We sell harvesting tools through a farm-supply catalogue, and the growers' co-ops keep asking for the same thing: a robot that climbs a palm, cuts the fruit bunch and brings it down, so that nobody has to go up the trunk. Their palms are 60 to 130 mm thick and up to 20 m tall, with leaves on top, so it has to go on from the side. A bunch weighs 15 kg at most and hangs on a stalk 12 to 18 mm thick, on any side of the trunk. It must come down with the robot, not drop.

One person carries it through wet forest and fits it without tools. So 8.5 kg, no hand force above 170 N, and on the trunk no more than 900 mm tall and 450 mm wide and deep. I want it at the top of a 20 m palm within 75 seconds, and 50 such trips on a charge. Keep to 18 V like our other battery tools. It works in rain and mud, on wet bark. If power or the control link fails, it has to stay where it is. The cutter must not be able to start while the machine is near the ground and people.

Plan for 1,500 a year. We make farm machinery, mostly moulded and light metal parts. Our mould tools can have plain slides but no collapsing cores, and final assembly is a small team at one bench with hand tools, so nothing that needs matching or scraping in.

## Design

**What the trunk has to carry**

Going up, the treads lift only the robot. Coming down they hold robot and bunch. I expect about 9.5 kg of machine, so the worst case is (9.5 + 15) × 9.81 = 240 N along the bark. The bunch also hangs in front of the trunk, about 116 mm from the bark, and tips the robot with 147 N × 0.116 m = 17 N m.

That moment settles the layout. One roller in front and one straight behind it can't resist it. Two front rollers can, and their spacing decides how much grip it takes away: at 100 mm apart, the upper one loses 170 N; at 399 mm, only 43 N. The height limit allows the 399 mm. A third roller presses from behind, 311 mm above the lower one, so the upper roller gets 311/399 = 78% of its push. I drive the upper and the rear roller. The lower one idles on the shaft about which the rear arm turns, which saves a shaft and a motor.

**Getting round a trunk with leaves on top**

A yoke with arms on both sides would be stiffer, but it would have to come apart at every palm. I use one arm, on the right, and leave the left open. Thrown open by 20°, it leaves 356 × sin 49° − 62 − 56 = about 151 mm between the rollers' rims, enough for the 130 mm trunk. A 25 mm safety belt with a buckle closes the left side afterwards.

The clamp must follow the taper. A motor screw could do that, but it adds a drive to a machine that is already heavy. Two tension springs do it alone. On a 115 mm trunk they pull 640 N and 725 N at levers of 109 and 66 mm, so the rear roller presses with (640 × 0.109 + 725 × 0.066) / 0.311 = about 380 N. The upward drag on the rear tread closes the arm further. I estimate 640 N over both driven treads, still to be tested; 240 N then needs a friction of 0.38.

The springs are stretched by hand. A lever turns a 15 mm shaft with a 50 mm crank at each end, past dead centre, where a pin rests on the body. My estimate of the peak is 47 N m on a 150 mm trunk: 47 / 0.288 = 163 N at the grip. The lever is a 10 mm rod of hardened 42CrMo4, with 163 × 276 / 98 = about 460 MPa at its weld; an 8 mm rod would see 900 MPa there. A sprung dog clutch lets the lever park downward.

**Rollers with the motors inside**

Beside its roller, a 108 mm gear motor would widen the robot and stand in the arm's way. Inside, it sets the waist: the 36 mm motor sits in an aluminium cup of 39.6 mm, then come the core at 50 mm and the tread at 56 mm. The rims are 112 mm, so the trunk centres itself. Each motor gives 4.5 N m, together 2 × 4.5 / 0.028 = 320 N against 240 N. At 125 rpm the robot climbs 0.37 m/s. The spring-applied brakes hold 15 N m each, far more than the bark can take.

Each driven roller runs on its own two sealed bearings, one at each end, and the motor's shaft floats in the axle's slot, so the gearbox carries torque and little side load. The treads are natural rubber, cured on glass-filled polyamide cores.

**Turning round the trunk**

Bunches hang on any side, so the rear roller sits in a head that swivels ±15° and makes the robot climb in a spiral. A servo on the head would add weight at the end of a one-sided arm. I put it in the bumper and pull the head with two Bowden cables. From 3.2 N m, through a 12.25 mm drum radius and a 35 mm lever, and with 30% lost in the sheaths, 6.4 N m reaches the head. If the tread scrubs at a 15 mm radius it needs about 430 × 0.5 × 0.015 = 3.2 N m. That is within the peak but above the 2 N m the drive can give for long, so it has to steer in short moves.

**Cutting and catching**

The stalk runs outward from the trunk, through a notch between two horns and into a fork in front. Shears are quiet, but an 18 mm green stalk at an assumed 10 N/mm² takes 2.5 kN, or 100 N m at 40 mm from the pivot. A small chain saw needs 22 N of chain pull at 5 m/s, which a 0.27 N m gear motor gives on a 12 mm sprocket radius. A servo swings the bar up by 72° through 17 and 51 teeth, with up to 9 N m. The chain passes 16 mm from the bark.

The fork has two 6 mm hardened tines, about 180 mm apart at the tips, with barbed jaws that narrow from 28 to 9 mm and a tie welded between the tines below them. Its mast is an aluminium box tube, and a strain gauge on it feels the bunch.

**Materials and processes**

At 1,500 a year, moulds suit the big shapes. Chassis, arm, head, saw plate, sprocket cover and roller cores are PA6-GF30; the front and back covers and the cowl are ASA, which stands sunlight. All draw with straight pulls and slides, and holes that would need more are drilled in jigs. The arm is moulded round an aluminium hub with a broached hexagon, since plastic alone would wear on the shaft. Cranks and link are 4 mm laser-cut steel with turned hubs and pins welded in. The shafts are ground 42CrMo4 and run in acetal blocks. Motors, servos, bearings, saw bar, chain, belt and battery are bought.

**Power, leads and assembly**

An 18 V, 10 Ah pack and one controller board share a bay in the chassis, closed by two covers on sponge strips, with slit grommets for the leads. A trailing control cable would snag in the leaves, so control is by radio. The rear motor's lead and the steering cables leave the bumper in a loop, enter the arm near its pivot and so bend little as it moves. The saw has its own relay, which shorts the motor unless the remote's key is held and the rollers have counted 2.5 m of climb.

Rollers, saw, tensioner, collector and arm are built separately on the bench, then screwed to the chassis or, for the arm, to its shaft. The springs go on slack. All plugs on the board face the back, and the back cover goes on last, with four screws; the same four open the bay for service.

**Check against the brief**

- Trunks of 60 to 130 mm, from the side: met. The arm needs 9.7° inward and 2.8° outward from its 115 mm position, and has 12.5° and 20°.
- Fitting without tools: met, with lever and buckle.
- 15 kg: met by estimate on a 115 mm trunk, to be tested on wet bark. Missed on thin trunks: the springs relax as the arm closes, and at a friction of 0.5 I expect 15 kg only from about 70 mm up. That calls for softer springs with more initial tension, and a longer lever to stay under 170 N; both have to be worked out.
- 8.5 kg: missed; my tally is about 9.5 kg. Question to the buyer: would that do, plus what the changes here add?
- 170 N by hand: to be tested. I estimate 163 N on a trunk thicker than asked, which leaves little for friction.
- 20 m in 75 s: met, 20 / 0.37 = 54 s at rated speed.
- 50 trips: to be tested. Lifting takes 9.5 × 9.81 × 20 J, or 1.5 Wh at 35% efficiency, and ten seconds of sawing 0.5 Wh; 50 trips use 100 of 180 Wh, before electronics and brakes.
- Size: met, about 775 mm tall (820 with the saw up), 360 wide and 390 deep on the thickest trunk.
- 18 V: met.
- Assembly with hand tools and no matching: not shown. A solid dowel is pressed through each crank's hub and the shaft, whose holes are made separately and must line up. Either their tolerances are worked out, or slotted spring pins replace the dowels.
- Bunch on any side: steering to be tested on bark.
- Stalks of 12 to 18 mm: missed. The jaws' lower faces slope 28° from vertical, so 15 kg also spreads the tines. With a friction of 0.3 that is 73 N on each. Without the tie, each would see 73 × 104 / 21 = about 360 MPa at its foot and give 73 × 104³ / (3 × 210,000 × 64) = 2 mm, so the 9 mm gap would open to 13 mm and drop any stalk up to that. The tie sits 21 mm below the load and 83 mm above the foot, which leaves 73 × 21² × (83 / 4 + 21 / 3) / (210,000 × 64) = 0.07 mm. But the barbs' tips are 20 mm apart, so even an 18 mm stalk has play between them and can slip out. Sprung barbs must close to under 12 mm; their shape and force have to be worked out and their grip tested.
- Staying put without power or link: not shown from about 70 mm up; missed below that with 15 kg. The brakes hold 2 × 15 / 0.028 = 1,070 N against 240 N, but the grip rests on my guess of 0.5 for the friction and must be tested on wet bark. So must the controller's shutting of the brakes when the link is lost. But nothing lowers a robot with a dead pack. A small reserve battery that also keeps the radio alive must drive it down on the remote's command; it adds weight, and its charge, place and wiring have to be worked out.
- No cutting near the ground: missed. The relay's two conditions are meant to ensure it, but a tread that spins on wet bark counts height that isn't there. The lower roller isn't driven, so a sensor must count there too. It must tell up from down, or a robot that slides down with its treads spinning would seem to climb. A hand can turn that roller, so the saw must stay locked until both counts reach 2.5 m. The sensor, its magnets and its lead have to be worked out, and the lock tested.
- Rain and mud: to be tested. The battery bay and the ball bearings are sealed; the arm's pivot isn't, and whether its acetal blocks need seals against mud must be settled before release. To keep mud off the brakes, the upper motor's bracket has a pocket with a closed 2 mm floor instead of a window. The head's leg covers the rear motor, and silicone sealant closes the gap there, and both lead slots once the leads are in. The saw chain has no oiler; how it gets its oil is still to be worked out.

The one-sided plastic arm isn't settled either: I expect it to give about 20 mm at the rear roller under full load, which slackens the springs. Its stiffness and creep have to be worked out, and its section or material changed if the clamp loses too much.

The model below doesn't have the sprung barbs, the softer springs, the longer lever, the height sensor or the reserve battery yet. These and the other points left open above hold up its release; the weight waits for the buyer's answer.

design.py (build123d, millimetres) builds the pieces and their assembly, and ends with product, the parts list, where each made piece names the folder of its shop programs. Its other words: bodies: what moves as one, the first standing still; joins: how the copies of a body hold; joints: a tree, each at 0 in the pose drawn; stops: copies that meet at the end of a range; couples: gears, screws, belts and cables; springs: their two ends; cables: drawn only; order: each copy with the way it comes from, and how far; show: about six seconds of the product at work; stands: false if it is held, hung or bolted down; mounted: what a wall, door or bench holds; slings: cloth or cord fast to two bodies; carries: the load of its use; yearly: how many are made in a year; spec: the ratings, loads, sizes and flows of such a product; drives: what moves each axis; tools: tool points with their payload. Part 1 of 4:

FILE: design.py
"""Palm-climbing bunch harvester: three hourglass rollers, a sprung arm, a steering head, a chain saw and a collector."""

import functools
import math

from build123d import *


# Sizes count from the axis of the lower roller: x across, y toward the trunk, z up. A corner is (across, along, radius).
HEIGHT = 260  # of that axis above the ground
TRUNK_D, TRUNK_L, ROOT, CLIMB = 115, 1250, (268, 40), (-114, 1150)  # the lowest place is where the bumper sits on the root mound
DRAFT, PIN_DRAFT, SHUT_OFF = 1, 0.6, 3  # the last where the halves of a mould close on each other
CORNER_R, SMALL_CORNER_R, ROOT_R = 1.5, 1, 0.8  # inside mouldings: between walls of 3 mm, between thinner walls and ribs, and at the feet of bosses
PRESS, PLASTIC_PRESS = 0.02, 0.08  # by which a seat is under size
PILOT = 0.85  # of a tapping screw's diameter, at the mouth of a boss in filled polyamide
WALL, COVER_WALL, RIB, EDGE = 3, 2, 2.4, 0.3
M3_HOLE, M5_HOLE, M6_HOLE, M3_SINK, M4_SINK, RIVET_HOLE, BLOCK_PLAY = (7, 9), (13, 16), (16, 20), 6.8, 9, 4.1, 0.08  # blind holes: tapped and drilled depth
M5_INSERT, M8_INSERT = (6.4, 9.5), (9.7, 12.7)  # seat and length of standard heat-set inserts
BACK, FACE = 14, -36  # the chassis' rim and its front face

# Rollers: half the length, radius at the waist and at the rims, rows of blocks, ring grooves
DRIVE_ROLLER = (80, 28, 56, 56, 25)
IDLER_ROLLER = (84, 32, 62, 64, 33)
LIP, LIP_DRAFT, TREAD, BLOCK, RING_PITCH, RING_GROOVE, ROW_SHARE, CORE_WALL = 2, 0.8, 3, 1.8, 4.6, 2, 0.58, 2
SPOKES, SPOKE = 6, 2.4
SQUEEZE = 0.5  # of the treads on the trunk
TRUNK_Y = IDLER_ROLLER[1] + TRUNK_D / 2 - SQUEEZE
UPPER_Y, UPPER_Z = IDLER_ROLLER[1] - DRIVE_ROLLER[1], 399
REAR_Y, REAR_Z = TRUNK_Y + TRUNK_D / 2 + DRIVE_ROLLER[1] - SQUEEZE, 311

# Roller drive, along the roller with the motor toward -z
GEARMOTOR_D, GEARBOX_L, BRAKE_L, GEARMOTOR_L, GEARMOTOR_FACE = 36, 37, 14, 108, 18
GEARMOTOR_BOSS, GEARMOTOR_PCD, GEARMOTOR_SHAFT, GEARMOTOR_SHAFT_L = 22, 28, 10, 20
TANG, TANG_L, TANG_PLAY = 7, 16, 0.4  # the shaft's two flats float in the axle's slot, so that the roller rests on its own two bearings
CHEEK = 91  # where flange and axle block meet the body or the head
FLANGE_D, FLANGE_T, FLANGE_HOLES, LEAD_SLOT, LEAD_DEPTH = 64, 8, 38, 7, 6
CUP_BORE, CUP_FLOOR, CUP_SHOULDER, CUP_NOSE = 36.4, 3.5, 42, 39.6
RING_BEARING, RING_AT = (40, 52, 7), -DRIVE_ROLLER[0]  # 6808, in the roller's end, beside the cup's flange
RING_HUB_D, RING_HUB_ROOT = 56, -42  # the tube that carries it in the core
AXLE_BEARING, AXLE_BEARING_AT = (12, 28, 8), 95  # 6001
AXLE_HEX, AXLE_START, AXLE_SHOULDER = 19, 22.5, 48
WEB_AT, HUB_D, NOSE_D = 23, 27, 17
BLOCK_T, BLOCK_FOOT, BLOCK_EAR, BLOCK_SCREWS, BLOCK_L, BRACKET_W = 12, 18, 8, 33, 78, 50
BLOCK_X, AXLE_BLOCK_HOLE, BRACKET_POCKET = CHEEK + BLOCK_T / 2, 23, (36, 2)  # the pocket: diameter, and the floor that keeps mud off the brake
KEEPERS = [(17.3, 0), (-17.3, 0)]  # screws whose washers lap over the axle bearing's outer ring
FENCE, FENCE_PLAY = (3.2, 5, 7), 0.1  # gussets that stand at both ends of a block, locate it and take its shear: thickness, height, length

# Pivot of the arm, on which the lower roller idles
PIVOT_D, PIVOT_HEX, PIVOT_SHOULDER = 15, 13, 118
IDLER_BEARING = (15, 28, 7)  # 6902
SPACER_D, SPACER_L = 19, 8
PIVOT_HUB = (22, SPACER_L, 19)  # of the arm crank: outside, length, spigot
PIVOT_BLOCK, PIVOT_BLOCK_X, PIVOT_SCREWS = (43, 24, 17.6), 101, 17

# Chassis, right half
CHASSIS_BACK = [(115, -115, 38), (115, 43), (109, 338, 120), (143, 470)]
CHASSIS_FRONT = [(107, -87, 28), (111, 43), (105, 338, 120), (139, 470)]
SLOPE_Z, SEAM_FRONT, SEAM_BACK, SEAM_GAP = 305, (-69, 432), (BACK, 456), 0.6
PILLAR_X, PAD_Y = 84, -46
PAD = [(80, -26, 1), (117, -26, 3), (117, 41, 3), (80, 41, 1)]
LOWER_WINDOW = [(31, -41, 5), (82, -73, 6), (93, -63, 10), (93, -34, 5), (88, -27, 5), (88, 87, 3), (42, 62, 5)]
UPPER_WINDOW = [(38, 343, 5), (PILLAR_X, 321, 3), (PILLAR_X, 490)]
RECESS, RECESS_Y = [(28, 281, 6), (28, 335, 3)], -23
BAY_TOP, BAY_FOOT = 305.5, 99.5  # ribs above and below the bay of pack and board
HATCHES = [((-42, 191), 57, 100), ((41, 193), 70, 122)]  # middle, width, height
SEAL, SEAL_GAP = (3, 2), 1.4  # sponge strip on the rims of both covers, whose bosses stop its squeeze at 30%
SEAL_WASHER = (3, 6, 0.5)  # under each screw's head in the front cover
GROMMET = (10, 7.4, 1.5)  # side, bore, flange; in slots of those ribs
GROMMETS = [*[(s * x, z) for x, z in ((92, BAY_TOP), (94.5, BAY_FOOT)) for s in (1, -1)], (-28, BAY_FOOT)]
EAR_AT, EAR, EAR_Y = (104, 456), (22, 40, 4), -66  # a tab on each pillar, to which the horn is screwed
INSERT_BOSS, INSERT_DEPTH = 13, 13
LOOP_NOTCH = ((111, -92), 16, 15)  # middle, width, depth
PAD_HOLES = [(100, 29), (95, 9)]

# Covers
COVER, COVER_Y = [(42, 73, 5), (105, 108, 5), (101, 291, 8), (39, 329, 5), (30, 329, 4.5), (30, 279, 8)], -42
COVER_SCREWS = [(0, 268), (42, 84), (-42, 84)]
BUTTON_AT, BUTTON_D, BUTTON_L = (51, 104), 22, 30
WELL_D, WELL_Y = BUTTON_D + 4, -6  # leads the button over the bay's lower rib
GAUGE_HOLE, GAUGE_HOLE_D = (-26, 116), 14  # behind the collector's foot; the gauge's plug passes it
BACK_COVER, BACK_COVER_Y = [(113.8, 98, 4), (109.5, 307, 4)], 22
BACK_SCREWS, BACK_SEAT = [(s * x, z) for x, z in ((94, 261), (97, 117)) for s in (1, -1)], 6  # through both covers: they free the back one, a plain lid over pack, board and fuse
SOCKET_Z, SOCKET_Y, SOCKET_SCREWS = 84, 0, 25  # XT60 panel socket, sunk in the chassis
PACK, PACK_AT, CRADLE_H = (75, 118, 45), (-42, 191), 8  # ten cells of 21.3 x 71, with the protection board across one end
STRAP, STRAP_SEAT, STRAP_END = (20, 1.5), -22, 6
STRAP_SCREWS = [(PACK_AT[0], PACK_AT[1] + s * (PACK[1] / 2 + 13)) for s in (1, -1)]
BOARD, BOARD_TOP, BOARD_AT, BOARD_HOLES, BOARD_SEAT = (80, 150, 1.6), 17, (41, 193), (70, 140), -16  # BOARD_TOP is a strip beyond the upper screws
BOARD_SCREWS = [(BOARD_AT[0] + a * BOARD_HOLES[0] / 2, BOARD_AT[1] + b * BOARD_HOLES[1] / 2) for a in (1, -1) for b in (1, -1)]
PLUGS = {"pack": (-32, 12), "upper motor": (-14, 68), "saw": (15, 68), "feed servo": (34, 46), "rear motor": (14, -68),  # on the board
         "steering servo": (-9, -69), "lamp": (-21, -69), "button": (-34, -56), "gauge": (-34, -40), "charge": (-15, 86)}
LAMP, LENS, LAMP_Y, LAMP_SCREWS = (114, 17, 6), (86, 16, 9), -25, 100
LAMP_HOLE = (-32, 10)  # along the lamp, diameter; its plug passes it

# Cowl, right half: the horn's outline behind and in front, its crown seen from the side, the saddle and its notch (y, lowest z, radius)
COWL_RIM = 2  # ahead of the chassis' rim, so that the saw runs 15 mm clear of the bark
HORN_BACK = [(132, 422), (139, 456), (143, 515), (137, 568), (120, 603), (99, 622), (80, 606), (66, 568), (66, 520), (80, 472), (83, 422)]
HORN_FRONT, HORN_Y = [(122, 422), (126, 456), (129, 500), (127, 540), (119, 564), (106, 573), (92, 564), (82, 542), (79, 505), (84, 465), (87, 422)], -104
HORN_CROWN = [(-63, 420), SEAM_FRONT, (-85, 465), (-97, 500), (-101, 530), (-99, 558), (-90, 585), (-60, 630)]
HORN_EDGE, HORN_BLEND = 2, 6  # radii round the crown, and where horn and saddle meet
SADDLE, SADDLE_Y = [(32, 436, 8), (100, 475), (100, 545), (76, 590)], -62
NOTCH = [(BACK + 2, 538, 82), (-12, 523, 86), (-38, 508, 91), (-55, 496, 96), (SADDLE_Y - 2, 479, 102)]
COWL_SCREWS = [(s * x, z) for x, z in ((98, 609), (24, 515)) for s in (1, -1)]
PLATE_T, PLATE_FEET, PLATE_LEG = 2.5, [(113, 420), (-113, 420)], (106, 411, 441)
GATE_RELIEF = (14, 8, 0.8)  # in the plate's edge, over the vestige of the cowl's gate: width, height, depth
LEDGE_Z = 541  # the straight edge across the notch, on which the stalk lands

# Saw: places along y, and lengths along the bar
SAW_X, SAW_Z, SAW_PARK, SAW_SWING = 103, 534, 11, 72  # parked, the bar dips so far that the chain lies 8 mm under the ledge
PLATE_BACK, PLATE_LIP, PLATE_HOLE, SAW_STOP = COWL_RIM + PLATE_T, 2, 48, (38, 9)  # the stop: along the carrier's edge, diameter
SAW_BEARING_Y = PLATE_BACK - PLATE_LIP - RING_BEARING[2]  # 6808
MODULE, GEAR_TEETH, PINION_TEETH, GEAR_W, BACKLASH = 1, 51, 17, 6, 0.1
GEAR_Y = SAW_BEARING_Y - 0.5 - GEAR_W
HUB_SHOULDER, HUB_FLOOR, HUB_PCD = 43, 6, 31
SAW_GEARBOX_L, SAW_MOTOR, SAW_SHAFT = 26, (38.5, 57), 8  # the RS-550 over its flux ring
SAW_FLAT, SPROCKET_W, SPROCKET_PLAY = 3, 5, 0.04  # the sprocket slides onto the shaft's flat, and a screw clamps it against the flat's end
CARRIER_Y, CARRIER_T, CARRIER_PAD, CARRIER_R, CARRIER_HOLE, CARRIER_END = PLATE_BACK + 0.3, 4.5, 7, (25, 12), 10, 54
BAR_Y, BAR_T, BAR_SCREWS, BAR_SLEEVE = CARRIER_Y + CARRIER_PAD, 3, (24, 47), 8
PAWL_AT, PAWL, PAWL_PIN, PAWL_TRAVEL = (35, -6), (5, 6, 6), 3, 2  # the chain tensioner, and how far it moves the bar each way
BAR_TAIL, BAR_BELLY, BAR_NOSE = 16, (70, 14), (175, 10)  # distance from the sprocket, half the height
SPROCKET_R, CHAIN_H, CHAIN_W, CUTTER_PITCH, DRIVE_LINK = 12, 4, 4.4, 25.4, (1.1, 3)  # quarter-inch chain, gauge 1.1
GUARD_H, GUARD_DOME = 6.5, [(34, 1), (20, 2)]  # its two steps: diameter, rise
FEED_AT, FEED_Y = (SAW_X, SAW_Z - MODULE * (GEAR_TEETH + PINION_TEETH) / 2), GEAR_Y - 12

# Standard servo, from the underside of its ears, with the 25-tooth spline
SERVO, SERVO_EARS, SERVO_AXIS, SERVO_UP, SERVO_SPLINE, SERVO_TOP = (40.4, 20, 36.7), (54.5, 2.5), 10.1, 10, 5.9, 15.4
SERVO_HOLES = [(x, y) for x in (-34.85, 14.65) for y in (-5, 5)]

# Steering
STEER_AT, STEER_Y, STEER_RANGE = (-20, -74), -5.5, 15
SERVO_PLATE, SERVO_PLATE_FEET = ((-11.5, 0), 78, 28), [(22, 8.5), (22, -8.5), (-45, 0)]  # its feet stand clear of the servo's lead
HORN_D, HORN_PCD, HORN_TOP = 20, 14, 16.5
DRUM_D, DRUM_ROOT, DRUM_HOLE, DRUM_FROM, DRUM_TO, DRUM_GROOVE, DRUM_SLOT = 34, 23, 7, 12.2, 19.5, 15, 2.5
WIRE_SLIT = 1.9  # through the drum's outer flange, from its rim to each nipple's seat
WIRE_Y, WIRE_D, WIRE_ARM = STEER_Y + DRUM_GROOVE, 1.5, 35
LUG = (9, 5.4)  # on the head, level with its pin, so that one wire gives what the other takes
STOP_X, STOP_Z, STOP_T = 42, (-80, -94), 3
ADJUSTER_HOLE, ADJUSTER_L, ADJUSTER_OUT = 6.2, 20, 9  # its thread, and how much of that stands on the sheath's side
STEER_PIN_D, STEER_PIN_HEAD = 20, (25, 3)
STEER_BORE, STEER_SEAT = STEER_PIN_D + 0.1, STEER_PIN_D - 0.05

# Arm: the shank beside the body (y, z), and the reach behind the trunk (x, z)
ARM_X, ARM_HUB, KNEE_Y = (PIVOT_SHOULDER, 157), 38, 212
ARM_WALL, ARM_WEB, ARM_RIB, ARM_PAD = 4.4, 3, 3.3, 5.4  # flanges, the web between them, ribs, and the pads on those
HUB_HEX, HUB_CORNERS, HUB_GROOVE = 27, 29.5, 4  # the metal hub that the arm is moulded round
SHANK = [(-9, 15.5), (7, -16.5), (116, 21, 70), (160, 55, 70), (KNEE_Y, 69), (KNEE_Y, 164), (140, 133, 110), (82, 68, 150)]
SHANK_RIBS = [((118, 12), (80, 76)), ((127, 121), (132, 26)), ((133, 126), (KNEE_Y + 4, 78)), ((14, 6), (98, 38))]
SHANK_PADS = [(34, 13.6), (130, 66), (128.2, 98), (150, 116.2)]  # ejectors bear on these
KNEE_FILLET = (90, 176, 50)
REACH = [(ARM_X[1], 69), (ARM_X[1], 164), (112, 184, 90), (62, 241, 12), (28, 241, 8), (28, REAR_Z + 28, 27), (-28, REAR_Z + 28, 27), (-28, 262, 20), (-46, 241, 20), (-46, 178, 55), (25, 122, 150), (76, 69, 30)]
REACH_RIM = [(165, 240), (122, 256, 60), (80, 263, 60), (-60, 263)]  # (x, y)
REACH_RIBS = [((56, 246), (40, 100)), ((156, 164), (36, 112)), ((0, 227), (0, REAR_Z))]
REACH_PADS, KNEE_BOSS = [(45, 116), (49.4, 186)], ((146, 158), 18, 11)  # middle, outside, core
SHELF_Z, SHELF_WIRE_Y, TIP_Y, TIP_Z = 227, 246, 246, 246
LINK_AT, LINK_BOSS, CABLE_HOLE = (103, 38), 18, 15
ARM_WAYS = [((137, 38, -15), (137, 92, 63)), ((137, 220, 108), (137, 122, 80)), ((100, 243, 120), (38, 232, 160))]  # the cables' three drillings, each through several walls
ARM_OPEN, ARM_CLOSE = 20, 12.5  # open, a trunk of 150 passes between the rollers' rims; shut, the rims all but meet

# Head, from the rear roller's axis
HEAD_H, HEAD_WALL, HEAD_TIP = 90, 3.4, -48
HEAD_INSIDE = [(CHEEK + 1.2, -60), (CHEEK - 0.2, 66, 8), (0, 86, 330), (-CHEEK + 0.2, 66, 8), (-CHEEK - 1.2, -60)]
HEAD_OUTSIDE = [(112, -70), (112, 82, 14), (0, 105, 350), (-104, 83, 14), (-104, -70)]
HEAD_RIBS, HEAD_RING, HEAD_BOSS, HEAD_EYE = (39, 67), 56, (28, 76, 95), (80, -39)
RAIL_W, RAIL_SEAT = 10, (42, 8)  # the milled seat's end and its run-out

# Tensioner
SHAFT_Y, SHAFT_Z, SHAFT_D = -62, 330, 15
POST_X, POST_Y, POST_SCREWS, POST_W, POST_BLOCK_H = 97, -50, 32, 15, 22
POST_KEY = (6, 1.5)  # across each post, in a slot of its block
CRANK_X, CRANK_T, CRANK_R, CRANK_ENDS, CRANK_HUB, CROSS_PIN = 118, 4, 50, (17, 9), (22, 13, 19), 4
PIN_D, PIN_NECK, PIN_GROOVE, PIN_L, STOP_PIN_L = 14, 8, (12, 8.6), 20, 34  # the spring's eye lies between the shoulder and a washer
PIN_TIP, PIN_WASHER, PIN_CLIP = 7, 1.6, (6, 12, 0.7)  # the washer is shut in between the tip's step and an E-clip DIN 6799: groove, outside, thickness
COLLAR_D, COLLAR_X, LEVER_X, DOG_D, DOG_SLIDE, THROW = 24, (52, 70), 62, 6, 6.5, 172
LEVER_D, LEVER_L, LEVER_BEND, LEVER_HANDLE, GRIP = 10, 288, 15, 65, (13, 50)
ARM_CRANK, ARM_CRANK_ANGLE, ARM_CRANK_ENDS, ARM_CRANK_HOLE = 68, 34, (15, 10), (46, 5)
LINK_L, LINK_ENDS, LINK_BUSH, LINK_PLAY = 72, (12, 11), (12, 4.5), 1
# Close wound with an initial tension of 240 N: 8.9 and 7.7 N/mm, so they pull 640 and 725 N on this trunk. Each eye has two turns, which carry 700 MPa on the thickest trunk
SPRING_D, SPRING_WIRE, SPRING_COILS, SPRING_FREE = 21, 4, {"right": 60, "left": 69}, {"right": 274, "left": 310}
SPRING_TENSION, EYE_TURNS = 240, 2
COLLAR_NOSE, COLLAR_SPRING, COLLAR_SPRING_COILS, COLLAR_SPRING_FREE = 17, (21, 1.4, POST_X - POST_W / 2 - COLLAR_X[1] - 1), 4, 24
HUB_BORE, COLLAR_BORE, DOG_NOTCH = SHAFT_D + 0.04, SHAFT_D + 0.1, DOG_D + 0.2

# Collector
SHEET, BEND_R, FOOT_T, FOOT_BEND_R = 2, 2, 3, 4
BEND_R_MID = BEND_R + SHEET / 2
BRIDGE_Y, BRIDGE_HUMP_Y, BRIDGE_LEG_X, BRIDGE_JOGGLE = -49, SHAFT_Y + (LEVER_D + SHEET) / 2, 89, (42, 30)  # middle of the sheet; the parked lever lies on the hump
BRIDGE_STRIP, BRIDGE_PLATE, BRIDGE_FOOT = (50, 67), (74, 99), (92.5, 110, 44, 92)
BRIDGE_SCREWS = [(s * 100, z) for z in (52, 84) for s in (1, -1)]
RIVETS = [(-28, 91), (0, 91), (28, 91), (-28, 62), (28, 62)]
FOOT_Z, FOOT_TONGUE, FOOT_STRAIGHT = (55, 103, 185), 31, 3
MAST, MAST_Y, MAST_Z, MAST_SCREW_Z = (35, 15, 1.5), -84.5, (148, 430), 156
STAY_Z, GAUGE_Z, PLUG_L, PLUG_CAP, PLUG_SCREW_Z, CLINCH_HOLE = 316, 345, 16, 2, 422, 5.4
PLUG_PLAY = (0.6, 0.4)  # for the drawn tube's scatter, across and in depth; the screw pulls the plug against the rear wall
TINE_D, TINE_R = 6, 9
TINE = [(11.5, MAST_Z[1] - PLUG_L), (11.5, 526), (22, 544), (22, 604), (93, 655)]  # through the plug and welded under it, where it doesn't bend
JAW_Z, JAW_W, JAW_TEETH, JAW_TOOTH, JAW_LEDGE = (536, 598), 9, 12, 4, (4.5, 530, 526)  # the ledge: its tip, top and underside
JAW_TIE = (515, 8)  # middle and height of the strip between the tines, below the stalk

# Belt
BELT_W, BELT_T, BELT_AT, BELT_HEAD_AT = 25, 1.5, (1, 320), (-105, 52, -22)
BELT_PAD, BELT_BOSS, BELT_HOLE = (22, 2), 14, 6.5  # M6 through bolts
ANCHOR, ANCHOR_T, ANCHOR_BEND = (11, 9, 14, 20), 2, 35  # from the bolt to the bend, and from there to the slot, its bar and the end
BELT_RUN, BELT_TAIL = [(-145, 47, 322), (-159, 58, 324), (-186, 112, 276), (-184, 125, 272)], (-158, 166, 268)


# ---------------------------------------------------------------- outlines and drafted features

def front(y):
    return Plane.XZ.offset(-y)


def side(x):
    return Plane.YZ.offset(x)


def level(z):
    return Plane.XY.offset(z)


def sin(degrees):
    return math.sin(math.radians(degrees))


def cos(degrees):
    return math.cos(math.radians(degrees))


def tan(degrees):
    return math.tan(math.radians(degrees))


def flipped(corners):
    return [(-c[0], *c[1:]) for c in reversed(corners)]


def both_sides(half):
    return [*half, *flipped(half)]


def oblong(middle, width, height, radius=0):
    return [(middle[0] + a * width / 2, middle[1] + b * height / 2, radius) for a, b in ((-1, -1), (1, -1), (1, 1), (-1, 1))]


def legs(corners):
    """Each corner's point and radius, and the directions in which the outline arrives and leaves."""
    points = [Vector(c[0], c[1]) for c in corners]
    for k, (point, corner) in enumerate(zip(points, corners)):
        yield point, corner[2] if len(corner) > 2 else 0, (point - points[k - 1]).normalized(), (points[(k + 1) % len(points)] - point).normalized()


def inset(corners, by):
    """The anticlockwise outline moved inward."""
    moved = []
    for point, radius, come, go in legs(corners):
        point += Vector(-come.Y - go.Y, come.X + go.X) * (by / (1 + come.dot(go)))
        moved.append((point.X, point.Y, radius and max(radius - math.copysign(1, come.cross(go).Z) * by, 0.4)))
    return moved


def outline(corners, closed=True):
    """A wire through the corners, each rounded to its radius."""
    runs = []
    for point, radius, come, go in legs(corners):
        turn = come.get_angle(go)
        reach = radius * tan(turn / 2)
        crest = point + (go - come).normalized() * radius * (1 / cos(turn / 2) - 1) if radius else None
        runs.append((point - come * reach, crest, point + go * reach))
    edges = []
    for k, (start, crest, end) in enumerate(runs):
        if crest is not None:
            edges.append(Edge.make_three_point_arc(start, crest, end))
        if closed or k + 1 < len(runs):
            edges.append(Edge.make_line(end, runs[(k + 1) % len(runs)][0]))
    return Wire(edges)


def shape(corners):
    return Face(outline(corners))


def ruled(plane, *sections):
    """A solid through outlines, each given as (place, corners)."""
    return Solid.make_loft([plane(at) * outline(corners) for at, corners in sections], ruled=True)


def drafted(corners, plane, start, end, draft=DRAFT):
    """The outline at start, drawn out to end; a positive draft narrows it."""
    return ruled(plane, (start, corners), (end, inset(corners, abs(end - start) * tan(draft))))


def peg(at, d, plane, start, end, draft=PIN_DRAFT):
    """A boss or a core pin that is d across at its end and widens toward its start."""
    root, tip = (plane(h).from_local_coords(at) for h in (start, end))
    length, base = abs(end - start), Plane(root, z_dir=tip - root)
    return Solid.make_cone(d / 2 + length * tan(draft), d / 2, length, base) if draft else Solid.make_cylinder(d / 2, length, base)


def boss(at, d, plane, floor, end):
    """A peg that stands on a floor, with a radius round its foot."""
    root, tip = (plane(h).from_local_coords(at) for h in (floor, end))
    length = abs(end - floor)
    foot = d / 2 + length * tan(PIN_DRAFT)
    return Plane(root, z_dir=tip - root) * spun(shape([(0, -0.5), (foot + 1, -0.5), (foot + 1, -0.05), (foot, 0, ROOT_R), (d / 2, length), (0, length)]))


def rib(a, b, thick, plane, start, end):
    """A rib from a to b that is so thick at its root."""
    a, b = Vector(a), Vector(b)
    across = Vector(a.Y - b.Y, b.X - a.X).normalized() * thick / 2
    return drafted([(p.X, p.Y) for p in (a - across, b - across, b + across, a + across)], plane, start, end, PIN_DRAFT)


def slab(corners, plane, start, end):
    return drafted(corners, plane, start, end, 0)


def teardrop(r0, r1, length):
    """The outline round a circle at the origin and another along x."""
    lean = math.degrees(math.asin((r0 - r1) / length))
    a, b = Vector(r0 * sin(lean), r0 * cos(lean)), Vector(length + r1 * sin(lean), r1 * cos(lean))
    c, d = Vector(b.X, -b.Y), Vector(a.X, -a.Y)
    return Face(Wire([Edge.make_line(d, c), Edge.make_three_point_arc(c, (length + r1, 0), b), Edge.make_line(b, a), Edge.make_three_point_arc(a, (-r0, 0), d)]))


def turned(profile):
    """A solid of revolution about z from (diameter, z) corners."""
    with BuildPart() as part:
        with BuildSketch(Plane.XZ):
            add(shape([(d / 2, z) for d, z in profile]))
        revolve(axis=Axis.Z)
    return part.part


def sleeve(bore, outer, length, edge=EDGE):
    return turned([(bore, edge), (bore + 2 * edge, 0), (outer - 2 * edge, 0), (outer, edge), (outer, length - edge), (outer - 2 * edge, length), (bore + 2 * edge, length), (bore, length - edge)])


def tapped(d, tap_drill, depth, drilled):
    """A blind tapped hole from z = 0 down, with its countersink and the drill's point."""
    return turned([(0, 0), (0, -drilled - tap_drill / 2 / tan(59)), (tap_drill, -drilled), (tap_drill, -depth), (d, -depth), (d, -0.3), (d + 0.6, 0)])


def toward(origin, z_dir, x_dir):
    return Plane(origin, x_dir, z_dir).location


def hexagon(across, corner=30):
    return [(across / 2 / cos(30) * cos(a), across / 2 / cos(30) * sin(a)) for a in range(corner, corner + 360, 60)]


def rounded(pockets, radius, mouth):
    """Pockets that open along an axis, with a radius on every edge below their mouths."""
    return [pocket.fillet(radius, pocket.edges() - pocket.faces().sort_by(mouth)[-1].edges()) for pocket in pockets.solids()]


def from_skin(skin, *cuts):
    """A moulding: its outer form less the hollow behind it and what is drilled afterwards."""
    with BuildPart() as moulding:
        add(skin)
        for cut in cuts:
            add(cut, mode=Mode.SUBTRACT)
    return moulding.part


X, Y, Z = Vector(1, 0, 0), Vector(0, 1, 0), Vector(0, 0, 1)
SIDES = (1, -1)


# ---------------------------------------------------------------- chassis

UPPER_SEAT = UPPER_Y - BLOCK_FOOT
PIVOT_SEAT = -PIVOT_BLOCK[1] / 2
PIVOT_BOSSES = [(s * PIVOT_BLOCK_X, k * PIVOT_SCREWS) for s in SIDES for k in SIDES]
UPPER_BOSSES = [(s * BLOCK_X, UPPER_Z + k * BLOCK_SCREWS) for s in SIDES for k in SIDES]
POST_BOSSES = [(s * POST_X, SHAFT_Z + k * POST_SCREWS / 2) for s in SIDES for k in SIDES]
EARS = [(s * EAR_AT[0], EAR_AT[1]) for s in SIDES]
EAR_OUTLINES = [oblong((x, z + 6.5 - EAR[1] / 2), *EAR[:2], 4) for x, z in EARS]
STEER_BOSSES = [(STEER_AT[0] - x, STEER_AT[1] + z) for x, z in SERVO_PLATE_FEET]
SOCKET_BOSSES = [(s * SOCKET_SCREWS / 2, SOCKET_Z) for s in SIDES]
FLOOR, SERVO_PLATE_Y = FACE + WALL, STEER_Y + SERVO_EARS[1]
SLOPE = math.degrees(math.atan2(FACE - SEAM_FRONT[0], SEAM_FRONT[1] - SLOPE_Z))


def chassis_section(y):
    share = (BACK - y) / (BACK - FACE)
    return both_sides([tuple(a + (b - a) * share for a, b in zip(rear, fore)) for rear, fore in zip(CHASSIS_BACK, CHASSIS_FRONT)])


def slope_y(z):
    return FACE - (z - SLOPE_Z) * tan(SLOPE)


def seam_z(y):
    return SEAM_FRONT[1] + (y - SEAM_FRONT[0]) * (SEAM_BACK[1] - SEAM_FRONT[1]) / (BACK - SEAM_FRONT[0])


def lamp_seat():
    """On the bumper's underside, with z out of it."""
    slant = Vector(0, BACK - FACE, CHASSIS_BACK[0][1] - CHASSIS_FRONT[0][1]).normalized()
    return toward((0, LAMP_Y, chassis_section(LAMP_Y)[0][1]), slant.cross(X), X)


def belt_seat():
    """On the left wall's pad, with z out of it and x toward the trunk."""
    (low, high), (rear, *_) = chassis_section(BELT_AT[0])[1:3], chassis_section(BACK)[1:3]
    up = Vector(low[0] - high[0], 0, high[1] - low[1]).normalized()
    along = Vector(low[0] - rear[0], BACK - BELT_AT[0], 0).normalized()
    return toward(Vector(-low[0], BELT_AT[0], low[1]) + up * (BELT_AT[1] - low[1]) / up.Z, up.cross(along), along) * Pos(0, 0, BELT_PAD[1])


@functools.cache
def chassis_skin():
    nose = SEAM_FRONT[0] - 6
    with BuildPart() as skin:
        add(ruled(front, (BACK, chassis_section(BACK)), (nose, chassis_section(nose))))
        add(slab([(BACK + 5, -130), (BACK + 5, seam_z(BACK + 5)), SEAM_FRONT, (FACE, SLOPE_Z), (FACE, -130)], side, -160, 160), mode=Mode.INTERSECT)
        fillet([e for e in skin.edges() if abs(e.center().Y - FACE) < 0.01 and e.center().Z < PAD[2][1]], 2)
        add(drafted(both_sides([(PILLAR_X + 1.5, SLOPE_Z - 10), (PILLAR_X + 1.5, 490)]), front, FACE, nose, -DRAFT), mode=Mode.SUBTRACT)
        add([drafted(ear, front, EAR_Y, BACK, -SHUT_OFF) for ear in EAR_OUTLINES])
        # Pads beside the lower roller, and posts for the tension shaft
        add([drafted(pad, front, BACK, PAD_Y, 2.5) for pad in (PAD, flipped(PAD))])
        add([drafted(oblong((s * POST_X, SHAFT_Z), INSERT_BOSS, POST_SCREWS + INSERT_BOSS, INSERT_BOSS / 2 - 0.2), front, POST_Y, FACE + 1, -DRAFT) for s in SIDES])
        add([drafted(oblong((s * POST_X, SHAFT_Z), INSERT_BOSS - 1, POST_KEY[0]), front, POST_Y, POST_Y - POST_KEY[1]) for s in SIDES])
        half = BELT_PAD[0] / 2
        add(belt_seat() * slab([(-half, -half), (20, -half - 1), (20, half + 1), (-half, half)], level, -BELT_PAD[1] - 1, 0) & slab(oblong((0, BELT_AT[1]), 300, 60), front, BACK, FACE))
        # Roller windows, the recess behind the collector, the hatches under the front cover
        add(drafted(both_sides(LOWER_WINDOW), front, PAD_Y - 1, BACK + 1), mode=Mode.SUBTRACT)
        add(drafted(both_sides(UPPER_WINDOW), front, FACE - 1, BACK + 1), mode=Mode.SUBTRACT)
        add(rounded(drafted(both_sides(RECESS), front, FACE - 1, RECESS_Y), CORNER_R, -Axis.Y), mode=Mode.SUBTRACT)
        add([drafted(oblong(*hatch, 8), front, FACE - 1, FLOOR + 1, 3) for hatch in HATCHES], mode=Mode.SUBTRACT)
        # Holes from the front
        add([peg(at, 3.6, front, FACE - 1, BACK_SEAT + 1) for at in BACK_SCREWS], mode=Mode.SUBTRACT)
        add([peg(at, 4.2, front, EAR_Y - 1, EAR_Y + EAR[2] + 1) for at in EARS], mode=Mode.SUBTRACT)
        add([peg(at, 2.3, front, FACE - 1, FACE + 13, 0) for at in COVER_SCREWS], mode=Mode.SUBTRACT)
        add([peg(at, 3.9, front, FACE - 1, FACE + 17, 0) for at in BRIDGE_SCREWS], mode=Mode.SUBTRACT)
        add([peg(at, M5_INSERT[0], front, POST_Y - 1, FACE + 4, 0) for at in POST_BOSSES], mode=Mode.SUBTRACT)
        add([peg((s * x, z), d, front, PAD_Y - 1, PAD_Y + 4, 0) for (x, z), d in zip(PAD_HOLES, (4, 2)) for s in SIDES], mode=Mode.SUBTRACT)
        add([peg(BUTTON_AT, WELL_D, front, FACE - 1, WELL_Y, SHUT_OFF), peg(GAUGE_HOLE, GAUGE_HOLE_D + 1, front, FACE - 1, FLOOR + 1, DRAFT)], mode=Mode.SUBTRACT)
        add(peg((0, STAY_Z), 5.5, front, RECESS_Y - 1, RECESS_Y + WALL + 1, 0), mode=Mode.SUBTRACT)
    return skin.part


def fence(x, z, way, seat):
    """A gusset on the boss under a block's end at z, which rises beside that end."""
    thick, high, long = FENCE
    with BuildPart() as gusset:
        add(drafted(oblong((x, z + way * (long / 2 - 0.5)), thick, long + 1), front, seat + high, SEAM_FRONT[0], -0.5))
        add(slab(oblong((x, z + way * (FENCE_PLAY - 1)), 2 * thick, 2), front, seat, seat + high), mode=Mode.SUBTRACT)
    return gusset.part


def pack_cradle():
    with BuildPart() as cradle:
        add(drafted(oblong(PACK_AT, PACK[0] + 5, PACK[1] + 5, 4), front, FACE, FLOOR + CRADLE_H))
        add(drafted(oblong(PACK_AT, PACK[0] + 0.8, PACK[1] + 0.8, 2), front, FACE, FLOOR + CRADLE_H + 1, -DRAFT), mode=Mode.SUBTRACT)
    return cradle.part


def chassis_pockets():
    """The rooms between the walls and the ribs: over the flat floor, in the pads and in the pillars."""
    nose, behind = SEAM_FRONT[0] - 10, BACK + 1
    room = ruled(front, *[(y, inset(chassis_section(y), WALL)) for y in (behind, nose)])
    windows = [drafted(inset(both_sides(window), -WALL), front, y - 1, behind + 1) for window, y in ((LOWER_WINDOW, PAD_Y), (UPPER_WINDOW, FACE))]
    with BuildPart() as bays:
        add(room)
        split(bisect_by=front(FLOOR), keep=Keep.BOTTOM)
        add(windows, mode=Mode.SUBTRACT)
        add([rib((-116, z), (116, z), WALL, front, FACE, behind + 1) for z in (BAY_TOP, BAY_FOOT)], mode=Mode.SUBTRACT)
        add([rib((x, BAY_TOP), (x, 348), RIB + 0.4, front, FACE, behind + 1) for x in (-55, 55)], mode=Mode.SUBTRACT)
        add(rib((STOP_X, -120), (STOP_X, -44), STOP_T + 0.6, front, FACE, behind + 1), mode=Mode.SUBTRACT)
    with BuildPart() as pads:
        add([drafted(inset([corner[:2] for corner in pad], WALL), front, behind, PAD_Y + WALL, 2.5) for pad in (PAD, flipped(PAD))])
        add(windows[0], mode=Mode.SUBTRACT)
    with BuildPart() as pillars:
        add(room)
        low, mouth = BAY_TOP + 2 * WALL, FLOOR + WALL
        add(slab([(mouth, low - 0.5), (mouth, 480), (slope_y(480) + WALL, 480), (slope_y(low) + WALL, low)], side, -160, 160), mode=Mode.INTERSECT)
        add(drafted(both_sides([(PILLAR_X + 1.5 + WALL, SLOPE_Z), (PILLAR_X + 1.5 + WALL, 490)]), front, mouth, nose, -DRAFT), mode=Mode.SUBTRACT)
    return bays.part, pads.part, pillars.part


def chassis_notches():
    """For the pivot shaft and the upper roller."""
    pivot = [drafted(oblong((s * PIVOT_BLOCK_X, 0), 44, SPACER_D + 5), front, BACK + 1, PIVOT_SEAT, SHUT_OFF) for s in SIDES]
    return pivot + [drafted(oblong((s * (PILLAR_X + 2), UPPER_Z), 10, FLANGE_D + 8), front, BACK + 1, UPPER_Y - FLANGE_D / 2 - 2, SHUT_OFF) for s in SIDES]


@functools.cache
def chassis_hollow():
    nose, floor, behind = SEAM_FRONT[0] - 6, FLOOR, BACK + 1
    with BuildPart() as hollow:
        for pockets in chassis_pockets():
            add(rounded(pockets, CORNER_R, Axis.Y))
        add([drafted(oblong((s * POST_X, SHAFT_Z), INSERT_BOSS - 2 * RIB, POST_SCREWS - INSERT_BOSS + 2, 2), front, FACE + 4, POST_Y + WALL) for s in SIDES])
        # The recess, the button's well, the pack's cradle and the saw plate's bosses, with radii at their roots
        recess = drafted(inset(both_sides(RECESS), -WALL), front, FACE - 1, RECESS_Y + WALL)
        well = peg(BUTTON_AT, WELL_D + 2 * RIB, front, FACE, WELL_Y + RIB, SHUT_OFF) & slab(oblong((0, 0), 200, 2 * BAY_FOOT), front, FACE, BACK)
        add([recess, well, pack_cradle(), *[peg(at, INSERT_BOSS - 1, front, nose, UPPER_SEAT) for at in PLATE_FEET]], mode=Mode.SUBTRACT)
        fillet(hollow.edges(Select.NEW), ROOT_R)
        # Ribs
        add(slab(oblong((STOP_X, sum(STOP_Z) / 2), STOP_T, 28), front, behind, BACK - 12), mode=Mode.SUBTRACT)  # flat under the adjusters
        add([rib(at, (at[0], BAY_FOOT), RIB - 0.4, front, FACE, SOCKET_Y - 2) for at in SOCKET_BOSSES], mode=Mode.SUBTRACT)
        add([fence(s * PIVOT_BLOCK_X, k * PIVOT_BLOCK[0] / 2, k, PIVOT_SEAT) for s in SIDES for k in SIDES], mode=Mode.SUBTRACT)
        add([fence(s * BLOCK_X, UPPER_Z + k * BLOCK_L / 2, k, UPPER_SEAT) for s in SIDES for k in SIDES], mode=Mode.SUBTRACT)
        ties = [(-PIVOT_SCREWS, PIVOT_SEAT - 2), (PIVOT_SCREWS, PIVOT_SEAT - 2), (UPPER_Z - BLOCK_SCREWS, UPPER_SEAT - 12)]
        add([rib((s * 86, z), (s * 128, z), RIB + 0.4, front, SEAM_FRONT[0], y) for s in SIDES for z, y in ties], mode=Mode.SUBTRACT)
        # Bosses
        add([boss(at, INSERT_BOSS, front, PAD_Y + WALL, PIVOT_SEAT) for at in PIVOT_BOSSES], mode=Mode.SUBTRACT)
        add([peg(at, INSERT_BOSS - 1, front, nose, UPPER_SEAT) for at in UPPER_BOSSES], mode=Mode.SUBTRACT)
        add([peg(at, INSERT_BOSS - 1, front, POST_Y, FACE + 1.5) for at in POST_BOSSES], mode=Mode.SUBTRACT)
        add([drafted(inset(ear, -0.5), front, EAR_Y - 1, EAR_Y + EAR[2]) for ear in EAR_OUTLINES], mode=Mode.SUBTRACT)
        add([boss(at, d, front, floor, y) for places, d, y in ((BACK_SCREWS, 8.5, BACK_SEAT), (COVER_SCREWS, 6.5, FACE + 12), (BRIDGE_SCREWS, 10, FACE + 16)) for at in places], mode=Mode.SUBTRACT)
        small = [(STEER_BOSSES, SERVO_PLATE_Y, 3.5), (STRAP_SCREWS, STRAP_SEAT, 3.5), (BOARD_SCREWS, BOARD_SEAT, 2.9), (SOCKET_BOSSES, SOCKET_Y, 2.9)]
        add([boss(at, 2 * d, front, floor, seat) for places, seat, d in small for at in places], mode=Mode.SUBTRACT)
        # Holes from behind: seats for M5 inserts, cored on toward the wall
        for (x, z), seat in [*[(at, PIVOT_SEAT) for at in PIVOT_BOSSES], *[(at, UPPER_SEAT) for at in UPPER_BOSSES + PLATE_FEET]]:
            add([peg((x, z), M5_INSERT[0], front, seat + 1, seat - INSERT_DEPTH, 0), peg((x, z), 5.4, front, seat - 1, min(slope_y(z - 3), PAD_Y) + WALL + 1)])
        add([peg(at, PILOT * d, front, max(floor, seat - 8 * d), seat + 1, -0.5) for places, seat, d in small for at in places])
        # Notches for shafts, blocks and cables
        add(chassis_notches())
        add([drafted(oblong(at, GROMMET[0], 8), front, BACK - GROMMET[0], behind, -DRAFT) for at in GROMMETS])
        add([slab(oblong((STOP_X, z), 8, 6.2), front, behind, WIRE_Y - 3.1) for z in STOP_Z])
        add(drafted(oblong(LOOP_NOTCH[0], 22, LOOP_NOTCH[1] + 2), front, behind, BACK - LOOP_NOTCH[2], 3))
    return hollow.part


def chassis_drillings():
    """(place with z out of the wall, diameter): for the lamp, its lead and the belt."""
    return [*[(lamp_seat() * Pos(x, 0), d) for x, d in ((-LAMP_SCREWS / 2, 3.4), (LAMP_SCREWS / 2, 3.4), LAMP_HOLE)], (belt_seat(), BELT_HOLE)]


def drilled(holes, depth=5):
    return [place * peg((0, 0), d, level, 1, -depth, 0) for place, d in holes]


def make_chassis():
    return from_skin(chassis_skin(), chassis_hollow(), drilled(chassis_drillings(), 6))


# ---------------------------------------------------------------- covers

FRONT_RIM, BACK_RIM = FACE - SEAL_GAP, BACK + SEAL_GAP


def front_cover_skin():
    with BuildPart() as skin:
        add(drafted(both_sides(COVER), front, FRONT_RIM, COVER_Y, 12))
        fillet(skin.faces().sort_by(Axis.Y)[0].edges(), 1.5)
        add(drafted(oblong((0, COVER[0][1] + 1), 12, 2), front, FRONT_RIM, FRONT_RIM - 2.2))  # gate pad behind the bridge
        add([peg(at, 6.2, front, COVER_Y - 1, FACE - COVER_WALL) for at in COVER_SCREWS + BACK_SCREWS], mode=Mode.SUBTRACT)
        add([peg(at, 3.4, front, COVER_Y, FACE + 1, 0) for at in COVER_SCREWS + BACK_SCREWS], mode=Mode.SUBTRACT)
        add([peg(at, d, front, COVER_Y - 1, FACE - 1, 0) for at, d in ((BUTTON_AT, BUTTON_D + 0.2), (GAUGE_HOLE, GAUGE_HOLE_D))], mode=Mode.SUBTRACT)
    return skin.part


def front_cover_hollow():
    with BuildPart() as hollow:
        add(drafted(inset(both_sides(COVER), COVER_WALL - 0.2), front, FRONT_RIM + 1, COVER_Y + COVER_WALL, 12))
        add([peg(at, 9.5, front, COVER_Y, FACE) for at in COVER_SCREWS + BACK_SCREWS], mode=Mode.SUBTRACT)
        add([rib((x, 132), (x, 249), 1.4, front, COVER_Y, FRONT_RIM - 0.2) for x in (-60, -20, 20, 60)], mode=Mode.SUBTRACT)
    return hollow.part


def front_cover_posts():
    return [peg(at, 8, front, FRONT_RIM, FACE).cut(peg(at, 3.4, front, COVER_Y, FACE + 1, 0)) for at in COVER_SCREWS + BACK_SCREWS]


def make_front_cover():
    with BuildPart() as cover:
        add(front_cover_skin())
        add(front_cover_hollow(), mode=Mode.SUBTRACT)
        add(front_cover_posts())
    return cover.part


BACK_FLOOR = BACK_COVER_Y - COVER_WALL


def back_cover_skin():
    with BuildPart() as skin:
        add(drafted(both_sides(BACK_COVER), front, BACK_RIM, BACK_COVER_Y, 10))
        fillet(skin.faces().sort_by(Axis.Y)[-1].edges(), 2)
        add(drafted(oblong((0, BACK_COVER[-1][1] - 1), 12, 2), front, BACK_RIM, BACK_RIM + 2))  # gate pad
    return skin.part


def back_cover_hollow():
    with BuildPart() as hollow:
        add(drafted(inset(both_sides(BACK_COVER), COVER_WALL - 0.1), front, BACK_RIM - 1, BACK_FLOOR, 10))
        fillet(hollow.faces().sort_by(Axis.Y)[-1].edges(), SMALL_CORNER_R)
        add([rib((-105, z), (105, z), 1.3, front, BACK_COVER_Y, BACK_RIM + 1) for z in (150, 203, 250)], mode=Mode.SUBTRACT)
        fillet(hollow.edges(Select.NEW), COVER_WALL / 4)
    return hollow.part


def back_cover_posts():
    with BuildPart() as posts:
        add([boss(at, 8, front, BACK_FLOOR, BACK_SEAT) for at in BACK_SCREWS])
        add([peg(at, 4, front, BACK_SEAT, BACK_SEAT + 7, 0).fuse(peg(at, 3.2, front, BACK_SEAT, BACK_FLOOR)) for at in BACK_SCREWS], mode=Mode.SUBTRACT)
    return posts.part


def make_back_cover():
    with BuildPart() as cover:
        add(back_cover_skin())
        add(back_cover_hollow(), mode=Mode.SUBTRACT)
        add(back_cover_posts())
    return cover.part


# ---------------------------------------------------------------- cowl and saw plate

def horn_outline(points, y, wall=0):
    points = [(x, y, z) for x, z, _ in inset(points, wall)]
    return Wire([Edge.make_spline(points, parameters=list(range(len(points)))), Edge.make_line(points[-1], points[0])])


def horn(wall=0):
    with BuildPart() as body:
        add(Solid.make_loft([horn_outline(HORN_BACK, COWL_RIM + wall / 10, wall), horn_outline(HORN_FRONT, HORN_Y, wall)], ruled=True))
        with BuildSketch(side(40)):
            with BuildLine():
                crown = Spline([(y + wall, z) for y, z in HORN_CROWN])
                Polyline(crown @ 1, (BACK + 5, HORN_CROWN[-1][1]), (BACK + 5, HORN_CROWN[0][1]), crown @ 0)
            make_face()
        extrude(amount=120, dir=X, mode=Mode.INTERSECT)
        fillet(body.faces().filter_by(GeomType.EXTRUSION).edges().sort_by(SortBy.LENGTH)[-1], SMALL_CORNER_R if wall else HORN_EDGE)
    return body.part


def notch(wall=0):
    return Solid.make_loft([Wire.make_circle(r + wall, Plane((0, y + wall / 2, z + r), x_dir=Z, z_dir=Y)) for y, z, r in NOTCH])


def saddle(wall=0):
    with BuildPart() as body:
        add(drafted(inset(both_sides(SADDLE), wall), front, COWL_RIM + wall / 10, SADDLE_Y + wall))
        add(notch(wall), mode=Mode.SUBTRACT)
        if wall:
            fillet(body.faces().sort_by(Axis.Y)[0].edges(), SMALL_CORNER_R)
    return body.part

@functools.cache
def cowl_skin():
    with BuildPart() as skin:
        right = horn()
        add([saddle(), right, right.mirror(Plane.YZ)])
        joints = [edge for edge in skin.edges(Select.NEW) if (edge @ 0.5).Y < 0]
        creases = [edge for edge in joints if (edge @ 0.5).Z < SADDLE[1][1]]  # under the saddle
        eased = skin.part.fillet(SMALL_CORNER_R, creases)
        fillet([edge for edge in joints if edge not in creases], HORN_BLEND)
        add([eased & slab(oblong(((edge @ 0.5).X, (edge @ 0.5).Z), 8, 8), front, COWL_RIM, SADDLE_Y + 1) for edge in creases])
    return skin.part


def below_seam():
    corners = [(y, seam_z(y) + SEAM_GAP) for y in (BACK + 1, HORN_Y)] + [(HORN_Y, 410), (BACK + 1, 410)]
    return [slab(corners, side, s * (PILLAR_X - 8), s * 150) for s in SIDES]


@functools.cache
def cowl_hollow():
    with BuildPart() as hollow:
        right = horn(COVER_WALL)
        add([saddle(COVER_WALL), right, right.mirror(Plane.YZ)])
        add([peg(at, 6.6, front, -42, COWL_RIM).cut(peg(at, 2.3, front, COWL_RIM + 1, -43, 0.5)) for at in COWL_SCREWS], mode=Mode.SUBTRACT)
        fillet([edge for edge in hollow.edges(Select.NEW) if min(math.dist(at, ((edge @ 0.5).X, (edge @ 0.5).Z)) for at in COWL_SCREWS) > 3], ROOT_R)
        add([peg(at, 7.5, front, HORN_Y, EAR_Y).cut(peg(at, 2.7, front, EAR_Y + 1, EAR_Y - 10.5, 0.5)) for at in EARS], mode=Mode.SUBTRACT)
        fillet(hollow.edges(Select.NEW), ROOT_R)
        # Open at the seam, where the chassis' pillars carry on
        add(below_seam())
    return hollow.part


def make_cowl():
    return from_skin(cowl_skin(), cowl_hollow())


FEED_BOSSES = [(FEED_AT[0] + x, FEED_AT[1] + z) for x, z in SERVO_HOLES]


def saw_plate_face():
    """The cowl's rim, with a ledge across the notch and a leg down inside each pillar."""
    (x, low, high), seam, inner = PLATE_LEG, SEAM_BACK[1] + SEAM_GAP, PILLAR_X + WALL + 0.5
    leg = [(inner, 470), (inner, high, 3), (x, high, 3), (x, low, 3), (122.5, low, 3), (134, seam), (130, 470)]
    rim = Plane.XZ.to_local_coords(Face(horn_outline(HORN_BACK, 0)))
    with BuildSketch() as face:
        add(shape(both_sides(SADDLE)))
        with BuildSketch(mode=Mode.SUBTRACT):
            with Locations((0, NOTCH[1][1] + 6 + NOTCH[0][2])):
                Circle(NOTCH[0][2])
            Rectangle(200, 2 * LEDGE_Z, mode=Mode.SUBTRACT)
        add([rim, rim.mirror(Plane.YZ)])
        add([shape(oblong((s * 120, low), 90, 2 * (seam - low))) for s in SIDES], mode=Mode.SUBTRACT)
        add([shape(leg), shape(flipped(leg))])
    return face.sketch


SAW_WAY = Vector(-cos(SAW_PARK), 0, -sin(SAW_PARK))


def saw_stop():
    """The middle of the lug on which the carrier's lower edge rests."""
    (big, small), (along, d) = CARRIER_R, SAW_STOP
    lean = SAW_PARK - math.degrees(math.asin((big - small) / BAR_SCREWS[1]))
    return SAW_X - along * cos(lean) + (big + d / 2) * sin(lean), SAW_Z - along * sin(lean) - (big + d / 2) * cos(lean)


def saw_plate_blank():
    """The plate with all that stands on it."""
    inside = COWL_RIM + 1
    with BuildPart() as plate:
        extrude(front(COWL_RIM) * saw_plate_face(), PLATE_T, dir=Y)
        add(boss((SAW_X, SAW_Z), RING_BEARING[1] + 6, front, COWL_RIM, SAW_BEARING_Y))
        add([boss(at, 7, front, COWL_RIM, FEED_Y + SERVO_EARS[1]) for at in FEED_BOSSES])
        between_legs = slab(oblong((0, PLATE_FEET[0][1]), 2 * PLATE_LEG[0], 30), front, UPPER_SEAT, inside)
        add([boss(at, 13.2, front, COWL_RIM, UPPER_SEAT) - between_legs for at in PLATE_FEET])
        add(peg(saw_stop(), SAW_STOP[1] - 0.08, front, inside, PLATE_BACK + 4))
        ribs = [((-112, z), (58, z)) for z in (478, 502)] + [((s * 124, 438), (s * 124, 490 if s > 0 else 560)) for s in SIDES] + [((-97, 450), (-97, 590))]
        add([rib(a, b, 1.8, front, inside, COWL_RIM - 2.5) for a, b in ribs])
        add([peg(at, 2.5, front, FEED_Y, COWL_RIM, 0.5) for at in FEED_BOSSES], mode=Mode.SUBTRACT)
        add(drafted(oblong((0, SADDLE[0][1]), *GATE_RELIEF[:2], 2), front, COWL_RIM, COWL_RIM + GATE_RELIEF[2], 10), mode=Mode.SUBTRACT)
    return plate.part


def saw_plate_holes():
    behind = PLATE_BACK + 5
    holes = [peg((SAW_X, SAW_Z), PLATE_HOLE, front, behind, PLATE_BACK - PLATE_LIP, 0), *[peg(at, 3.8, front, behind, COWL_RIM, 0) for at in [*COWL_SCREWS, saw_stop()]]]
    return holes + [peg(at, 9.4, front, behind, UPPER_SEAT + WALL).fuse(peg(at, 5.5, front, behind, UPPER_SEAT, 0)) for at in PLATE_FEET]


def saw_bearing_seat(stock=0):
    return peg((SAW_X, SAW_Z), RING_BEARING[1] - PLASTIC_PRESS - stock, front, SAW_BEARING_Y, PLATE_BACK - PLATE_LIP, 0)


def make_saw_plate():
    return from_skin(saw_plate_blank(), saw_plate_holes(), saw_bearing_seat())


# ---------------------------------------------------------------- arm and head

ARM_FLOOR = KNEE_Y + ARM_WEB


def shank_plan(wall):
    x, y, radius = KNEE_FILLET
    return [(ARM_X[0] + wall, -30), (ARM_X[1] + wall, -30), (ARM_X[1] + wall, KNEE_Y), (x + wall, KNEE_Y - wall / 4), (ARM_X[0] + wall, y, radius + wall)]


@functools.cache
def arm_skin():
    with BuildPart() as shank:
        add(slab(SHANK, side, 60, ARM_X[1]))
        add(slab(shank_plan(0), level, -40, 200), mode=Mode.INTERSECT)
        add([peg(at, d, side, *ARM_X, 0) for at, d in (((0, 0), ARM_HUB), (LINK_AT, LINK_BOSS))])
    with BuildPart() as reach:
        add(drafted(REACH, front, KNEE_Y, REACH_RIM[-1][1] + 5, PIN_DRAFT))
        add(slab([*REACH_RIM, (-60, 200), (165, 200)], level, 50, 360), mode=Mode.INTERSECT)
        add(slab([(TIP_Y, TIP_Z + 4), (280, TIP_Z - 8), (280, 360), (TIP_Y, 360)], side, -60, 80), mode=Mode.SUBTRACT)
        add(peg((0, REAR_Z), HEAD_BOSS[0] - 1, front, KNEE_Y + 1, REAR_Y + HEAD_BOSS[1] - 0.2))
    with BuildPart() as skin:
        add([shank.part, reach.part])
    return skin.part


@functools.cache
def shank_pockets():
    """All that opens outward on the shank. Its ribs zigzag from flange to flange, against the twist."""
    mouth = ARM_X[1] + 1
    with BuildPart() as pockets:
        open_ended = [*SHANK[:4], (KNEE_Y + 9, SHANK[4][1] + 2), (KNEE_Y + 9, SHANK[5][1] + 4), *SHANK[6:]]
        add(drafted(inset(open_ended, ARM_WALL - 0.4), side, mouth, 60, PIN_DRAFT))
        add(slab(shank_plan(ARM_WEB), level, -40, 200), mode=Mode.INTERSECT)
        add([peg(at, d, side, 100, mouth) for at, d in (((0, 0), ARM_HUB - 3), (LINK_AT, LINK_BOSS - 1), *[(at, ARM_PAD) for at in SHANK_PADS])], mode=Mode.SUBTRACT)
        add([rib(a, b, ARM_RIB + 0.6, side, 90, mouth) for a, b in SHANK_RIBS], mode=Mode.SUBTRACT)
        add(rounded(pockets, SMALL_CORNER_R, Axis.X), mode=Mode.REPLACE)
        add(peg(LINK_AT, M8_INSERT[0], side, mouth, ARM_X[1] - M8_INSERT[1], 0))
    return pockets.part


PIVOT_SOCKET = hexagon(PIVOT_HEX + 0.02, 0)
ARM_HUB_L = ARM_X[1] - ARM_X[0]


def arm_hub_blank():
    """A groove through its corners keys it in the arm."""
    with BuildPart() as blank:
        add(slab(hexagon(HUB_HEX, 0), level, 0, ARM_HUB_L))
        add(peg((0, 0), HUB_CORNERS, level, 0, ARM_HUB_L, 0), mode=Mode.INTERSECT)
        add(ring(HUB_HEX + 0.2, 2 * HUB_HEX, (ARM_HUB_L - HUB_GROOVE) / 2, (ARM_HUB_L + HUB_GROOVE) / 2), mode=Mode.SUBTRACT)
    return blank.part


def make_arm_hub():
    with BuildPart() as hub:
        add(arm_hub_blank())
        add(slab(PIVOT_SOCKET, level, 0, ARM_HUB_L), mode=Mode.SUBTRACT)
    return hub.part


def arm_hub_seat():
    return toward(X * ARM_X[0], X, Z)


def link_screw_hole():
    return peg(LINK_AT, 8.2, side, ARM_X[0] - 1, ARM_X[1] - M8_INSERT[1], 0.5)


@functools.cache
def reach_pockets():
    """All that opens away from the trunk."""
    mouth = REACH_RIM[-1][1] + 1
    with BuildPart() as pockets:
        add(drafted(inset(REACH, ARM_WALL + 0.1), front, ARM_FLOOR, mouth, -PIN_DRAFT))
        add([rib(a, b, ARM_RIB + 0.6, front, KNEE_Y, mouth + 1) for a, b in REACH_RIBS], mode=Mode.SUBTRACT)
        add([peg(at, ARM_PAD, front, KNEE_Y, mouth + 1) for at in REACH_PADS], mode=Mode.SUBTRACT)
        at, outside, core = KNEE_BOSS
        add(peg(at, outside, front, KNEE_Y, mouth + 1), mode=Mode.SUBTRACT)
        shelf = [(mouth + 1, STOP_T - 0.3), (SHELF_WIRE_Y + 6, STOP_T), (SHELF_WIRE_Y - 6, STOP_T), (KNEE_Y, STOP_T + 0.7)]  # flat under the adjusters
        add(ruled(front, *[(y, oblong((3, SHELF_Z), 102, thick)) for y, thick in shelf]), mode=Mode.SUBTRACT)
        add(peg((0, REAR_Z), HEAD_BOSS[0] - 0.8, front, KNEE_Y, mouth + 1), mode=Mode.SUBTRACT)
        add(rounded(pockets, SMALL_CORNER_R, Axis.Y), mode=Mode.REPLACE)
        add([*rounded(peg(at, core, front, mouth, ARM_FLOOR), SMALL_CORNER_R, Axis.Y), peg((0, REAR_Z), STEER_PIN_D - 1, front, mouth, KNEE_Y)])
    return pockets.part


def arm_drillings():
    """(start, end, diameter): for the cables, and down through rim and shelf for the adjusters."""
    down = [((s * WIRE_ARM, SHELF_WIRE_Y, TIP_Z + 18), (s * WIRE_ARM, SHELF_WIRE_Y, SHELF_Z - STOP_T), ADJUSTER_HOLE) for s in SIDES]
    return [(Vector(a), Vector(b), d) for a, b, d in [*[(*way, CABLE_HOLE) for way in ARM_WAYS], *down]]


def make_arm():
    bores = [peg((0, REAR_Z), STEER_BORE, front, KNEE_Y - 1, REACH_RIM[-1][1], 0), arm_hub_seat() * arm_hub_blank(), link_screw_hole()]
    ways = [Plane(a, z_dir=b - a) * turned([(0, 0), (d, 0), (d, (b - a).length), (0, (b - a).length + d / 2 / tan(59))]) for a, b, d in arm_drillings()]
    return from_skin(arm_skin(), shank_pockets(), reach_pockets(), bores + ways)


FLANGE_SCREWS = [(a * FLANGE_HOLES / 2, b * FLANGE_HOLES / 2) for a in SIDES for b in SIDES]
LEG_SEAT = CHEEK + 4.5
